We sell single-phase solid state relays that customers now screw to drilled panels. Cabinet builders want them on DIN rail, so we need a DIN rail mounting clip that carries one relay.

1. Rail: IEC 60715 TH35, 7.5 mm deep, 34.7 to 35.3 mm over the lips, lips 1 mm thick. Nothing may reach more than 5.5 mm behind the front face of the lips.
2. Relay: base 57.3 mm across the rail and 44.5 mm along it, 2.8 mm thick at its two M4 clearance holes, which are 47.6 ±0.2 mm apart. It is screwed on from the front at 1.2 N·m. Supply the clip with its fasteners.
3. Other modules fix with M4 screws at the corners of a 47.6 x 34 mm rectangle, centred on the relay. They must fit too.
4. Size: no wider along the rail than the relay, at most 90 mm across the rail, and the relay's seat at most 10 mm in front of the rail.
5. Mass: at most 70 g with fasteners.
6. It goes onto the rail by hand with a push of at most 50 N.
7. It comes off with the relay in place, by thumb or flat screwdriver, with at most 40 N. The release returns by itself.
8. A hard thumb push of 100 N at the end of the release travel must not bend anything.
9. It stays on the rail with 50 N pulling straight off at either relay screw.
10. The relay sheds up to 5 W through its base. The clip must pass this to the rail and the air.
11. Use is in dry indoor cabinets. It must not rust there or in storage.
12. Volume: 200,000 a year.

We make electrical hardware, with moulding, machining, press and assembly shops, and we buy in castings, extrusions, springs, fasteners and plating.

# The design

**What the rail and the relay ask**

The rail varies by 0.6 mm, yet the relay must not rattle. The clip therefore has to close on the lips, not just surround them. I call the fixed side right and the latch side left.

The worst pull is 50 N at one relay screw, 23.8 mm from the middle. The lips' edges are about 17.5 mm from the middle, so the near lip carries more than the pull: 50 x (23.8 + 17.5) / 35 = 59 N. The far side is pressed onto the rail.

**Choosing the body and the latch**

| Choice | Option | Result |
|---|---|---|
| Body | Moulded plastic | Loses. At 0.3 W/m·K, two flanges 30.8 x 4.5 mm in section and 7.5 mm tall are 90 K/W, or 450 K at 5 W if no heat leaves to the air |
| | Aluminium extrusion, sawn | Conducts well, but each piece needs sawing, six drilled and tapped holes, and milling for the latch |
| | Stamped steel | Chosen. Hooks, threads and guides come from one die |
| Latch | Springy leg of the body | Loses. A 1.5 mm leg, 15.5 mm tall at the brief's limits, moved 2.1 mm: 3 x 206,000 x 2.1 x 1.5 / (2 x 15.5²) = 4,050 MPa |
| | Slider with coil spring | Chosen. The wire does the flexing |
| Keeping the slider in | Tab bent over after plating | Adds a step and strains the nickel |
| | Spring that closes before the slider can leave | Chosen |

**Fitting a latch into 9 mm**

The slider and spring lie under the deck. The stack is deck 1.5, play 0.2, slider 1.2, spring 6.0 and 0.1 spare, which puts the relay's seat 9.0 mm in front of the rail. The jaws end 5.2 mm behind the rail's front face, or nearly 5.4 mm when clamped, as the lip then presses the jaws down outside the post and tilts the slider. Jaws 0.2 mm longer would miss the 5.5 mm limit by almost 0.1 mm.

**Closing on a rail that varies**

The recess in the side flanges is 35.6 mm, which leaves 0.3 mm on the widest rail and 0.9 mm on the narrowest. Each flange has a hook at the right and a square shoulder at the left. The hook's throat tapers from 1.8 to 0.9 mm, so a 1 mm lip wedges against the flange.

At the left, two jaws on the slider have 20° wedges. With the slider resting on its guide, they run about 1.1 mm behind the lip before they clamp it. Their lead-in ramps lean 28° from the push. At 27°, jaws this short would catch 0.1 mm less of the widest rail's lip.

On the widest rail the jaws must move 2.1 mm to pass the lip. The stroke is 3.0 mm, which leaves the tips about 0.9 mm clear of that lip.

**Spring**

The wire is 0.9 mm, 6 mm outside, with 10 active coils, 22.5 mm free and 18.5 mm fitted.

- Rate: 70,000 x 0.9⁴ / (8 x 5.1³ x 10) = 4.3 N/mm.
- Force: 4.0 x 4.3 = 17 N at rest and 7.0 x 4.3 = 30 N at full stroke.
- Closed length: with one closed coil at each end, 13 x 0.9 = 11.7 mm. The slider can then move 6.8 mm with the screws out. It needs more than 9.6 mm to come free.

**Guides and stops for the slider**

A T-shaped post, bent down from a window in the deck, passes through the slider's slot. Its 11.1 mm head carries the slider, and its face is the spring's fixed seat. The body's four end lips have ledges. The right pair also carry the slider. The left pair sit 0.15 mm lower and catch the tail when a screwdriver presses on it.

The tail's shoulders rest against the outside of the left lips. At the other end of the stroke, a tab across the slider's left slot meets the left relay screw, so no separate stop pin is needed with the relay.

The push tab stands 11.55 mm beyond the body. The slider goes in 10 mm to the left of its place, and the tab must still clear the right lips.

**Threads near bent edges**

Each M4 thread runs through the sheet and a 1 mm extruded collar: 2.5 mm, or 3.6 turns instead of 2.1. The corner collars reach 19.75 mm from the centre line, which is where the flange bends start. The bends are therefore only 30.8 mm long and stop short of these holes. The flanges widen below them to carry the hooks and shoulders.

**Pieces and processes at 200,000 a year**

| Piece | Material | Process | What it asks of the shape |
|---|---|---|---|
| Body, 1 | Steel DC01, 1.5 mm, nickel | Progressive die, then plating | Inside radius 0.75 mm, reliefs beside bends; all bends downward except the spring tongue |
| Slider, 1 | Steel DC01 as modelled, to be changed (need 8 below), 1.2 mm, nickel | Progressive die, then plating | Jaws cut in the flat, so they are loaded in their own plane |
| Spring, 1 | Stainless steel 304, hard-drawn | Automatic coiler | Closed ends, a tongue inside each end |
| Sems screw M4 x 10, 2 | Steel, lock washer spring steel, nickel | Bought, with captive flat and lock washers | Standard size |
| Set screw M4 x 6, 1 | Stainless steel | Bought, with a locking patch; packed loose, for other modules | Standard size |

A 2 mm body would add a third to its 40 g and bring the clip to about 73 g, over the limit.

**Assembly**

1. Lay the plated body deck down.
2. Grease the slider's ramps and guide faces, hold it 10 mm left of its place, drop it in, and slide it right under the post's head and the ledges.
3. Put the spring on one tongue, compress it and let it onto the other.
4. Work the latch on a gauge rail.
5. Run in both screws.
6. Pack the loose set screw with the clip.

**Check against the brief**

| Need | Verdict |
|---|---|
| 1 Rail | Met for 34.7 to 35.3 mm. Depth not shown yet: while a screwdriver presses the tail down at full stroke, the slider's play of 0.1 mm and its tilt of 0.08 mm take the jaws to 5.2 + 0.1 + 0.08 = 5.38 mm behind the front face, against 5.5 mm. The cutting and bending tolerances of both pieces must fit into the 0.12 mm left, and have to be added up before release |
| 2 Relay | Met: M4 at 47.6 mm. With the 2.8 mm base and 1.6 mm of washers, the screw passes right through the thread. Torque to be tested |
| 3 Other modules | Met: four M4 at 47.6 x 34 mm, with the loose set screw as the stroke stop |
| 4 Size | Met: 44 mm along the rail, 79.3 mm across it, seat at 9.0 mm |
| 5 Mass | Met: 60 g, or under 61 g with the loose set screw |
| 6 Push on | To be tested. At friction 0.15, 26.4 x tan(28° + 8.5°) = 20 N plus drag in the guides. Dry, at 0.45, I estimate over 70 N, which would miss. The ramps and guides must therefore be greased at assembly, and needs 7 and 9 tested in that state too |
| 7 Release | To be tested: 30 N plus friction, by thumb or screwdriver. The spring returns the slider |
| 8 Thumb, 100 N | To be tested. The slider's two 4.2 mm webs see an estimated 140 MPa, the bottom of DC01's yield range. That leaves no margin on a soft coil, so the slider must change to sheet with a higher guaranteed yield, such as HC260LA. The stop tab is held at one side only, and its stress must be worked out too |
| 9 Pull, 50 N | To be tested. At friction 0.15 the spring holds the jaws to 19 / tan(20° - 8.5°) = 93 N, against 59 N. Without friction it holds only 52 N |
| 10 Heat | To be tested. Two flanges of 30.8 x 1.5 mm over 7.5 mm give 1.6 K/W, or 8 K at 5 W, before contact and air losses. The real rise is higher, as the heat must crowd toward the rail's lips, where the flanges touch it |
| 11 Rust | To be tested; nickel goes on after all cutting and bending |
| 12 Volume | Met: 200,000 a year suits two progressive dies and a coiler |

**Trade-offs I accept**

- With the pull at the hook end, the hooks may slip in their taper until the left shoulders meet the rail. At least 1.4 mm of hook stays behind the lip.
- Rails with 1.5 mm lips do not seat.
- Along the rail only friction holds the clip, an estimated 13 to 20 N still to be tested. Rail end stops must take more.
- The post's window removes 14.5 x 16 mm of deck from under the relay, which costs some heat contact.
- The stroke stop needs the middle left screw in place and a module base no thicker than 4 mm. With a module on the corner holes only, the travel would end at about 6.8 mm, when the coils close, and a 100 N thumb, 3.6 mm off the sheet's middle, could bend the slider's 7.6 mm spring lug: 6 x 100 x 3.6 / (7.6 x 1.2²) = 197 MPa. Each clip therefore comes with a loose M4 x 6 set screw. For such a module it goes into the middle left hole, flush with the seat, and reaches past the stop tab, whose underside is 4.5 mm below the seat. It has no head to tighten, so a locking patch holds it. Need 8 must be tested with it too.

The model shows the clip with the relay's two screws, so the loose set screw isn't in it.

design.py (build123d, millimetres) builds the pieces and their assembly, and ends with product, the parts list, where each made piece names the folder of its shop programs. Its other words: bodies: what moves as one, the first standing still; joints: a tree, each at 0 in the pose drawn; stops: copies that meet at the end of a range; springs: their two ends; order: each copy with the way it comes from, and how far; show: about six seconds of the product at work; stands: false if it is held, hung or bolted down; mounted: what a wall, door or bench holds; comes_out: pulls right out; yearly: how many are made in a year; spec: the ratings, loads, sizes and flows of such a product; tools: tool points with their payload.

FILE: design.py
"""DIN rail clip for a solid state relay: a stamped body with fixed hooks, and a sprung slider with two jaws."""
from math import radians, tan

from build123d import *


BEND_RATIO, K_FACTOR = 0.5, 0.38  # inside radius and neutral fibre, in thicknesses
CORNER, NOTCH_CORNER, SMALL_CORNER, RAIL_CORNER = 0.75, 0.5, 0.3, 0.2
SIDE_PLAY, TOP_PLAY, LEDGE_PLAY = 0.25, 0.2, 0.1  # round the slider
TAIL_PLAY = 0.25  # over the left ledges, which catch the tail under a screwdriver and leave the jaws' load to the post

# Body
BODY_T = 1.5
LENGTH, WIDTH, STAND_OFF = 63.5, 44, 9
LIP_DEPTH = 6
END_NOTCH_X = 28.9  # reaches past the bends of the lips as their relief
FLANGE_X, RELIEF_X, RELIEF_Y = 15.4, 18.1, 19
EAR_X, EAR_H, EAR_R = 23.4, 8.5, 4.2
WINDOW_LEFT, WINDOW_RIGHT, WINDOW_Y = -11.3, 3.2, 8
POST_FACE, POST_Y = -8.5, 3.8
# Relay face: SSR base 57.3 x 44.5, two M4 at 47.6
THREAD, PITCH, RELAY_PITCH, HOLE_ROWS = 4, 0.7, 47.6, 17
COLLAR_H = 1  # extruded and roll-tapped
RELAY_BASE = 2.8  # what the screws clamp
# Rail face: DIN foot for the IEC 60715 TH35 rail, 35 +-0.3, with lips 1 thick only; on lips of 1.5 the left ears stay off their seat
RECESS = 35.6
FLOOR = 5.2  # lies on the rail's lips; the jaws end at z = 0
HOOK_DEPTH, HOOK_REACH = 4, 2.3
HOOK_MOUTH, HOOK_THROAT, HOOK_WEDGE = 1.8, 0.9, 1.7  # the wedge closes on the lip and draws it to the floor

# Slider
SLIDER_T = 1.2
SLIDER_Y, NECK_Y = 9, 7.5
TAIL_END, PRY_X, PRY_SLOT = -36, -33, (2, 7.5)
SHOULDER_X, TAB_FACE, TAB_NECK_Y, TAB_DEPTH = 39.9, 43.3, 7.2, 4.7
SLOT_Y, SLOT_RIGHT = 4.1, 37
SLOT_LEFT, SLOT_STEP, SLOT_INNER, COLLAR_SLOT_Y = -27.5, -11.3, 19.5, 3.1  # slots under the deck
ENTRY_LEFT, ENTRY_RIGHT, ENTRY_Y, WAIST_Y = -2, 1.8, 5.8, 2.6
LUG_Y, LUG_WINDOW_X, LUG_WINDOW_Y = 3.8, 3.6, 5.1
CHEEK_X, CHEEK_RELIEF_Y, RELIEF_W = 19.8, 6, 2.4  # the left reliefs pass the left ledges at fitting
CHEEK_END, END_RELIEF_Y = 16.5, 6.6  # the right reliefs lie clear of the screw slot, as the thumb bends the slider here
CHEEK_LIFT = 0.4  # off the rail
JAW_REACH, JAW_MOUTH, JAW_WEDGE, JAW_FOOT, JAW_BACK = 2.2, 1.3, 1.9, 0.8, -21.5
WEDGE_ANGLE = 20  # the spring drives the jaws behind the lip until they clamp it to the floor
RAMP_ANGLE = 28  # lead-in, from the way of the push
BACK_ANGLE = 30
STROKE, ENTRY_SHIFT = 3, 10  # to release the rail, and to fit the slider
# A stop tab, joggled down across the slot, passes under the left collar at fitting and then ends the stroke on the screw
STOP_W, STOP_ROOT, STOP_TIP, JOGGLE_H, JOGGLE_ANGLE = 6, 4.6, -1, 1.6, 45

# Spring: with the screws out it keeps the slider in, as it closes before the entry place
WIRE, SPRING_D, SPRING_DEPTH = 0.9, 6, 5.9
COILS, FITTED, FREE = 10, 18.5, 22.5
TONGUE_Y, TONGUE_L = 1.6, 2.5  # a tongue in each end of the spring

# Sems screw JIS B1188: the thread is rolled after both washers are on its neck
HEAD_D, HEAD_H, HEAD_R, CROSS_W, CROSS_DEPTH = 7, 2.6, 1.4, 1.2, 2.2
SCREW_L, NECK_D, WASHER_BORE = 10, 3.5, 3.6
LOCK_D, LOCK_T, LOCK_SPLIT = 6.3, 1.1, 0.5
WASHER_D, WASHER_T = 8, 0.5

# Worked out
HEIGHT, EAR_Z = FLOOR + STAND_OFF, FLOOR - HOOK_DEPTH
EAR_TOP, SPRING_Z = EAR_Z + EAR_H, HEIGHT - SPRING_DEPTH
BODY_BEND, SLIDER_BEND = BODY_T * (1 + BEND_RATIO), SLIDER_T * (1 + BEND_RATIO)
DECK_X, DECK_Y, DECK_Z = LENGTH / 2 - BODY_BEND, WIDTH / 2 - BODY_BEND, HEIGHT - BODY_T
SLIDER_TOP = DECK_Z - TOP_PLAY
SLIDER_Z = SLIDER_TOP - SLIDER_T
BODY_WALL, SLIDER_WALL = HEIGHT - BODY_BEND, SLIDER_TOP - SLIDER_BEND  # where the bends end
LEDGE_Z, LIP_Z, TAB_Z = SLIDER_Z - LEDGE_PLAY, HEIGHT - LIP_DEPTH, SLIDER_TOP - TAB_DEPTH
CHEEK_Z, SEAT_Z = FLOOR + CHEEK_LIFT, SPRING_Z - SPRING_D / 2
LEFT_GAP, RIGHT_GAP = NECK_Y + SIDE_PLAY, SLIDER_Y + SIDE_PLAY
LEFT_LEDGE, RIGHT_LEDGE, HEAD_Y = CHEEK_RELIEF_Y + SIDE_PLAY, TAB_NECK_Y + SIDE_PLAY, ENTRY_Y - SIDE_PLAY
POST_ROOT, LUG_FACE = POST_FACE - BODY_BEND, POST_FACE + FITTED
LUG_ROOT, TAB_ROOT, CHEEK_ROOT = LUG_FACE + SLIDER_BEND, TAB_FACE - SLIDER_BEND, SLIDER_Y - SLIDER_BEND
SEAT_X = RECESS / 2
NOSE_X, NOSE_Z = JAW_REACH - SEAT_X, FLOOR - JAW_MOUTH
THROAT_X, THROAT_Z = NOSE_X - JAW_WEDGE, NOSE_Z + JAW_WEDGE * tan(radians(WEDGE_ANGLE))
TOE_X = NOSE_X - NOSE_Z * tan(radians(RAMP_ANGLE))
HEEL_X = TOE_X - JAW_FOOT
SCREW_NECK = WASHER_T + LOCK_T
SCREW_X, SCREW_Z = (-RELAY_PITCH / 2, RELAY_PITCH / 2), HEIGHT + SCREW_NECK
STOP_X = SCREW_X[0] + THREAD / 2 + STROKE
HOLES = [(x, y) for x in SCREW_X for y in (-HOLE_ROWS, 0, HOLE_ROWS)]


def mirror_x(corners):
    return [(-x, y, r) for x, y, r in reversed(corners)]


def mirror_y(corners):
    return [(x, -y, r) for x, y, r in reversed(corners)]


def end_lip(gap, ledge, z):
    return [(gap, BODY_WALL, 0), (gap, z, SMALL_CORNER), (ledge, z, SMALL_CORNER), (ledge, LIP_Z, CORNER),
            (WIDTH / 2, LIP_Z, 0), (WIDTH / 2, BODY_WALL, 0)]


def cheek_relief(x, y):
    return [(x, CHEEK_ROOT, 0), (x, y, NOTCH_CORNER), (x + RELIEF_W, y, NOTCH_CORNER)]


def tongue_root(thickness):
    """The height at which a tongue starts to bend out of its wall."""
    return SPRING_Z + thickness / 2 + BEND_RATIO * thickness


def forked(side, z):
    """A wall between two such sides, open up to z for its tongue."""
    half = [(TONGUE_Y, z, 0), (TONGUE_Y, SEAT_Z, SMALL_CORNER)] + side
    return mirror_x(half) + half


def joggle(z, first, second):
    """A face of the stop tab, seen along the slider, with the radii of its two bends."""
    knee = STOP_ROOT - first * tan(radians(JOGGLE_ANGLE / 2))
    return [(CHEEK_ROOT, z, 0), (knee, z, first), (knee - JOGGLE_H / tan(radians(JOGGLE_ANGLE)), z - JOGGLE_H, second), (STOP_TIP, z - JOGGLE_H, 0)]


# Edges in plan, on the far side of the centre line: (x, y, corner radius)
LEFT_NOTCH = [(-END_NOTCH_X, LEFT_GAP, NOTCH_CORNER), (-DECK_X, LEFT_GAP, 0)]
RIGHT_NOTCH = [(DECK_X, RIGHT_GAP, 0), (END_NOTCH_X, RIGHT_GAP, NOTCH_CORNER)]
RELIEF = [(FLANGE_X, DECK_Y, 0), (FLANGE_X, RELIEF_Y, NOTCH_CORNER), (RELIEF_X, RELIEF_Y, NOTCH_CORNER),
          (RELIEF_X, WIDTH / 2, CORNER)]
WINDOW = [(POST_ROOT, POST_Y, 0), (WINDOW_LEFT, POST_Y, NOTCH_CORNER), (WINDOW_LEFT, WINDOW_Y, CORNER), (WINDOW_RIGHT, WINDOW_Y, CORNER)]
TAIL = [(TAIL_END, SLIDER_Y, CORNER), (-LENGTH / 2, SLIDER_Y, SMALL_CORNER), (-LENGTH / 2, NECK_Y, SMALL_CORNER),
        (-CHEEK_X - RELIEF_W, NECK_Y, CORNER)]
LEFT_RELIEF, RIGHT_RELIEF = mirror_x(cheek_relief(CHEEK_X, CHEEK_RELIEF_Y)), cheek_relief(CHEEK_END, END_RELIEF_Y)
SHANK = [(CHEEK_END + RELIEF_W, SLIDER_Y, CORNER), (SHOULDER_X, SLIDER_Y, CORNER), (SHOULDER_X, TAB_NECK_Y, SMALL_CORNER),
         (TAB_ROOT, TAB_NECK_Y, 0)]
SPRING_SLOT = [(SLOT_LEFT, COLLAR_SLOT_Y, THREAD / 2), (SLOT_STEP, COLLAR_SLOT_Y, SMALL_CORNER), (SLOT_STEP, SLOT_Y, NOTCH_CORNER),
               (ENTRY_LEFT, SLOT_Y, CORNER), (ENTRY_LEFT, ENTRY_Y, NOTCH_CORNER), (ENTRY_RIGHT, ENTRY_Y, NOTCH_CORNER),
               (ENTRY_RIGHT, WAIST_Y, NOTCH_CORNER), (LUG_WINDOW_X, WAIST_Y, NOTCH_CORNER), (LUG_WINDOW_X, LUG_WINDOW_Y, NOTCH_CORNER),
               (LUG_ROOT + SLIDER_T, LUG_WINDOW_Y, NOTCH_CORNER), (LUG_ROOT + SLIDER_T, LUG_Y, NOTCH_CORNER), (LUG_ROOT, LUG_Y, 0)]

# Bent-down walls, from one end of the bend to the other: (along the bend, z, corner radius)
EAR = [(EAR_X, EAR_Z, EAR_R), (EAR_X, EAR_TOP, EAR_R), (FLANGE_X, EAR_TOP, CORNER), (FLANGE_X, BODY_WALL, 0)]
RAIL_SEAT = [(-SEAT_X, EAR_Z, CORNER), (-SEAT_X, FLOOR, RAIL_CORNER), (SEAT_X, FLOOR, RAIL_CORNER),
             (SEAT_X, FLOOR - HOOK_THROAT, RAIL_CORNER), (SEAT_X - HOOK_WEDGE, FLOOR - HOOK_MOUTH, CORNER),
             (SEAT_X - HOOK_REACH, FLOOR - HOOK_MOUTH, SMALL_CORNER), (SEAT_X - HOOK_REACH, EAR_Z, CORNER)]
SIDE_FLANGE = mirror_x(EAR) + RAIL_SEAT + EAR
# The ledges of the right lips and the post's head carry the slider; those of the left lips, set lower, only catch its tail
LEFT_LIP, RIGHT_LIP = end_lip(LEFT_GAP, LEFT_LEDGE, SLIDER_Z - TAIL_PLAY), end_lip(RIGHT_GAP, RIGHT_LEDGE, LEDGE_Z)
POST_SIDE = [(HEAD_Y, SEAT_Z, CORNER), (HEAD_Y, LEDGE_Z, SMALL_CORNER), (POST_Y, LEDGE_Z, SMALL_CORNER), (POST_Y, BODY_WALL, 0)]
JAW = [(-CHEEK_X, LIP_Z, CORNER), (JAW_BACK, CHEEK_Z, CORNER),
       (JAW_BACK, (HEEL_X - JAW_BACK) * tan(radians(BACK_ANGLE)), CORNER), (HEEL_X, 0, CORNER), (TOE_X, 0, SMALL_CORNER),
       (NOSE_X, NOSE_Z, SMALL_CORNER), (THROAT_X, THROAT_Z, SMALL_CORNER), (THROAT_X, CHEEK_Z, SMALL_CORNER)]
CHEEK = [(-CHEEK_X, SLIDER_WALL, 0)] + JAW + [(CHEEK_END, CHEEK_Z, CORNER), (CHEEK_END, SLIDER_WALL, 0)]
TAB_SIDE = [(SLIDER_Y, TAB_Z, SMALL_CORNER), (SLIDER_Y, SLIDER_WALL - TOP_PLAY, SMALL_CORNER),
            (TAB_NECK_Y, SLIDER_WALL - TOP_PLAY, 0), (TAB_NECK_Y, SLIDER_WALL, 0)]
PUSH_TAB = mirror_x(TAB_SIDE) + TAB_SIDE
LUG_SIDE = [(LUG_Y, SEAT_Z, CORNER), (LUG_Y, SLIDER_WALL, 0)]  # the spring's moving seat


def outline(corners):
    """A polygon with its corners rounded."""
    with BuildSketch() as shape:
        with BuildLine():
            Polyline([(x, y) for x, y, _ in corners], close=True)
        make_face()
        for x, y, radius in corners:
            if radius:
                fillet(shape.vertices().sort_by_distance((x, y, 0))[0], radius)
    return shape.sketch


def flange(corners, thickness):
    """A square bend that leaves the sheet at y = 0 toward +y, and the wall under it."""
    (start, z, _), (end, _, _) = corners[0], corners[-1]
    radius = BEND_RATIO * thickness
    with BuildPart() as wall:
        with BuildSketch(Plane.XZ.offset(-radius)):
            add(outline(corners))
        extrude(amount=thickness, dir=(0, 1, 0))
        with BuildSketch(Plane.XY.offset(z)), Locations((start, radius)):
            Rectangle(end - start, thickness, align=Align.MIN)
        revolve(axis=Axis((0, 0, z), (1, 0, 0)), revolution_arc=90)
    return wall.part


def spring_seat(side, thickness):
    """A flange with a tongue lanced from it and bent toward +y, on the spring's axis."""
    radius, root = BEND_RATIO * thickness, tongue_root(thickness)
    edge = [(TONGUE_Y, -TONGUE_L, 0), (TONGUE_Y, -radius, 0)]
    with BuildPart() as seat:
        add(flange(forked(side, root), thickness))
        with Locations(Location((0, radius + thickness, root), (90, 0, 180))):
            add(flange(mirror_x(edge) + edge, thickness))
    return seat.part


def make_body():
    edge = LEFT_NOTCH + [(-DECK_X, WIDTH / 2, 0)] + mirror_x(RELIEF) + RELIEF + [(DECK_X, WIDTH / 2, 0)] + RIGHT_NOTCH
    with BuildPart() as body:
        with BuildSketch(Plane.XY.offset(DECK_Z)):
            add(outline(edge + mirror_y(edge)))
            add(outline(WINDOW + mirror_y(WINDOW)), mode=Mode.SUBTRACT)
        extrude(amount=BODY_T)
        with Locations((0, DECK_Y)):
            side = add(flange(SIDE_FLANGE, BODY_T))
        mirror(side, Plane.XZ)
        for lip, place in (LEFT_LIP, Location((-DECK_X, 0, 0), 90)), (RIGHT_LIP, Location((DECK_X, 0, 0), -90)):
            with Locations(place):
                add([flange(lip, BODY_T), flange(mirror_x(lip), BODY_T)])
        with Locations(Location((POST_ROOT, 0, 0), -90)):
            add(spring_seat(POST_SIDE, BODY_T))
        with BuildSketch(Plane.XY.offset(DECK_Z)), Locations(HOLES):
            Circle((THREAD + BODY_T) / 2)
        extrude(amount=-COLLAR_H)
        with Locations((0, 0, HEIGHT)), Locations(HOLES):
            Hole(THREAD / 2, BODY_T + COLLAR_H)
    return body.part


def make_slider():
    edge = TAIL + LEFT_RELIEF + RIGHT_RELIEF + SHANK
    inside = BEND_RATIO * SLIDER_T
    with BuildPart() as slider:
        with BuildSketch(Plane.XY.offset(SLIDER_Z)):
            add(outline(edge + mirror_y(edge)))
            add(outline(SPRING_SLOT + mirror_y(SPRING_SLOT)), mode=Mode.SUBTRACT)
            with Locations((STOP_X, 0)):
                Rectangle(STOP_W, STOP_ROOT, align=Align.MIN, mode=Mode.SUBTRACT)
            with Locations(((SLOT_INNER + SLOT_RIGHT) / 2, 0)):
                SlotOverall(SLOT_RIGHT - SLOT_INNER, 2 * SLOT_Y, mode=Mode.SUBTRACT)
            with Locations((PRY_X, 0)):
                RectangleRounded(*PRY_SLOT, SMALL_CORNER, mode=Mode.SUBTRACT)
        extrude(amount=SLIDER_T)
        with BuildSketch(Plane.YZ.offset(STOP_X)):
            add(outline(joggle(SLIDER_TOP, SLIDER_BEND, inside) + joggle(SLIDER_Z, inside, SLIDER_BEND)[::-1]))
        extrude(amount=STOP_W, dir=(1, 0, 0))
        for wall, place in ((CHEEK, Location((0, CHEEK_ROOT, 0))),
                            (mirror_x(CHEEK), Location((0, -CHEEK_ROOT, 0), 180)),
                            (PUSH_TAB, Location((TAB_ROOT, 0, 0), -90))):
            with Locations(place):
                add(flange(wall, SLIDER_T))
        with Locations(Location((LUG_ROOT, 0, 0), 90)):
            add(spring_seat(LUG_SIDE, SLIDER_T))
    return slider.part


def ring(outside, bore, height, split=0):
    with BuildPart() as part:
        with BuildSketch():
            Circle(outside / 2)
            Circle(bore / 2, mode=Mode.SUBTRACT)
            if split:
                Rectangle(split, outside, align=(Align.CENTER, Align.MIN), mode=Mode.SUBTRACT)
        extrude(amount=height)
    return part.part


def make_spring():
    return ring(SPRING_D, SPRING_D - 2 * WIRE, FITTED)


def make_washer():
    return ring(WASHER_D, WASHER_BORE, WASHER_T)


def make_lock_washer():
    return ring(LOCK_D, WASHER_BORE, LOCK_T, LOCK_SPLIT)


def make_screw():
    with BuildPart() as recess:
        with BuildSketch(Plane.XY.offset(HEAD_H)) as cross:
            Rectangle(HEAD_D, CROSS_W)
            Rectangle(CROSS_W, HEAD_D)
            chamfer(cross.vertices().sort_by_distance((0, 0, 0))[:4], CROSS_W / 2)
        extrude(amount=-CROSS_DEPTH)
        with Locations((0, 0, HEAD_H - CROSS_DEPTH / 2)):
            Cone(CROSS_W, HEAD_D / 2 - HEAD_R / 2, CROSS_DEPTH, mode=Mode.INTERSECT)
    with BuildPart() as screw:
        with BuildSketch(Plane.XZ):
            add(outline([(0, HEAD_H, 0), (HEAD_D / 2, HEAD_H, HEAD_R), (HEAD_D / 2, 0, NOTCH_CORNER), (NECK_D / 2, 0, 0),
                         (NECK_D / 2, -SCREW_NECK, 0), (THREAD / 2, -SCREW_NECK, 0), (THREAD / 2, -SCREW_L, 0), (0, -SCREW_L, 0)]))
        revolve(axis=Axis.Z)
        chamfer(screw.edges().sort_by(Axis.Z)[0], PITCH / 2)
        add(recess.part, mode=Mode.SUBTRACT)
    return screw.part


if __name__ == "__main__":
    screw, lock_washer, washer = make_screw(), make_lock_washer(), make_washer()
    assembly = Compound(children=[
        Location() * make_body(),  # Body-1
        Location() * make_slider(),  # Slider-1
        Location((POST_FACE, 0, SPRING_Z), (0, 90, 0)) * make_spring(),  # Spring-1
        *[Location((x, 0, HEIGHT)) * washer for x in SCREW_X],  # Washer
        *[Location((x, 0, HEIGHT + WASHER_T)) * lock_washer for x in SCREW_X],  # Lock washer
        *[Location((x, 0, SCREW_Z)) * screw for x in SCREW_X],  # Screw
    ])

UNDO, OFF = (round(360 * lift / PITCH) for lift in (RELAY_BASE, SCREW_L))  # degrees: room for the relay, and right out
SEMS, SEMS_PARTS = "cross-recess pan head sems screw JIS B1188 M4x10", ("Screw", "Lock washer", "Washer")
product = {
    "name": "DIN rail clip for a solid state relay",
    "yearly": 200000,
    "pieces": {
        "Body": {"folder": "body", "material": "steel DC01", "finish": "nickel",
                 "threads": [{"male": False, "d": THREAD, "pitch": PITCH, "from": [x, y, HEIGHT], "to": [x, y, DECK_Z - COLLAR_H]} for x, y in HOLES]},
        "Slider": {"folder": "slider", "material": "steel DC01", "finish": "nickel"},
        "Spring": {"folder": "spring", "material": "stainless steel 304", "finish": "stainless steel"},
        "Screw": {"bought": SEMS, "material": "steel", "finish": "nickel",
                  "threads": [{"male": True, "d": THREAD, "pitch": PITCH, "from": [0, 0, -SCREW_NECK], "to": [0, 0, -SCREW_L]}]},
        "Lock washer": {"bought": SEMS, "material": "spring steel", "finish": "nickel"},  # drawn pressed flat
        "Washer": {"bought": SEMS, "material": "steel", "finish": "nickel"},
    },
    "bodies": {"frame": ["Body-1"], "slider": ["Slider-1"],
               "left screw": [f"{name}-1" for name in SEMS_PARTS], "right screw": [f"{name}-2" for name in SEMS_PARTS]},
    "joints": [
        {"name": "latch", "type": "slide", "on": "frame", "moves": "slider", "at": [0, 0, SLIDER_Z], "axis": [-1, 0, 0], "range": [0, STROKE]},
        *[{"name": name, "type": "screw", "on": "frame", "moves": name, "at": [x, 0, HEIGHT], "axis": [0, 0, 1], "pitch": PITCH,
           "range": [0, OFF], "comes_out": True} for name, x in zip(("left screw", "right screw"), SCREW_X)],
    ],
    # At rest the tail's shoulders meet the left lips; at full stroke the stop tab meets the left screw just under its collar
    "stops": [{"joint": "latch", "at": 0, "between": ["Slider-1", "Body-1"]}, {"joint": "latch", "at": STROKE, "between": ["Slider-1", "Screw-1"]}],
    "springs": [{"copy": "Spring-1", "from": ["frame", [POST_FACE, 0, SPRING_Z]], "to": ["slider", [LUG_FACE, 0, SPRING_Z]]}],
    "order": [
        {"put": ["Body-1"]},
        {"put": ["Slider-1"], "path": [[-ENTRY_SHIFT, 0, 0], [0, 0, -HEIGHT]]},
        {"put": ["Spring-1"], "from": [0, 0, -1], "travel": HEIGHT},  # squeezed to pass between the tongues
        *[{"put": [f"{name}-{n}" for name in SEMS_PARTS], "from": [0, 0, 1], "travel": 2 * SCREW_L} for n in (1, 2)],
    ],
    "show": [
        {"move": {"latch": STROKE}, "seconds": 1},
        {"move": {"latch": 0}, "seconds": 0.3},
        {"move": {"left screw": UNDO, "right screw": UNDO}, "seconds": 1.7},
        {"move": {"left screw": 0, "right screw": 0}, "seconds": 1.7},
        {"move": {"latch": STROKE}, "seconds": 1},
        {"move": {"latch": 0}, "seconds": 0.3},
    ],
    "stands": False,
    "mounted": ["Body-1"],  # the rail holds it by the body's hooks and the slider's jaws together
    "spec": {
        "size": [TAB_FACE - TAIL_END, WIDTH, SCREW_Z + HEAD_H],
        "grams": 60,
        "mates": [["Body-1", "DIN foot"], ["Body-1", "sink SSR", [0, 0, HEIGHT], [0, 0, 1]]],
        # Released, it swings about the fixed hooks before it lifts off the rail
        "swap": {"pull": [0, 0, 1], "grip": "Body-1", "release": "latch", "live": False, "tools": False},
        "work": [{"drive": "latch", "by": "finger", "out": "latch", "travel": STROKE}],
        "loads": [{"joint": "latch", "newtons": 100},  # a thumb, against the stop
                  {"on": "Slider-1", "newtons": 50, "way": [0, 0, -1], "at": [PRY_X, 0, SLIDER_TOP]},  # a screwdriver, pushed into the tail's slot
                  {"on": "Body-1", "newtons": 50, "way": [0, 0, 1], "at": [SCREW_X[0], 0, HEIGHT]},  # a pull off the rail
                  {"on": "Slider-1", "newtons": 50, "way": [0, 0, -1], "at": [NOSE_X, SLIDER_Y, NOSE_Z]}],  # that pull, all on one jaw
    },
}
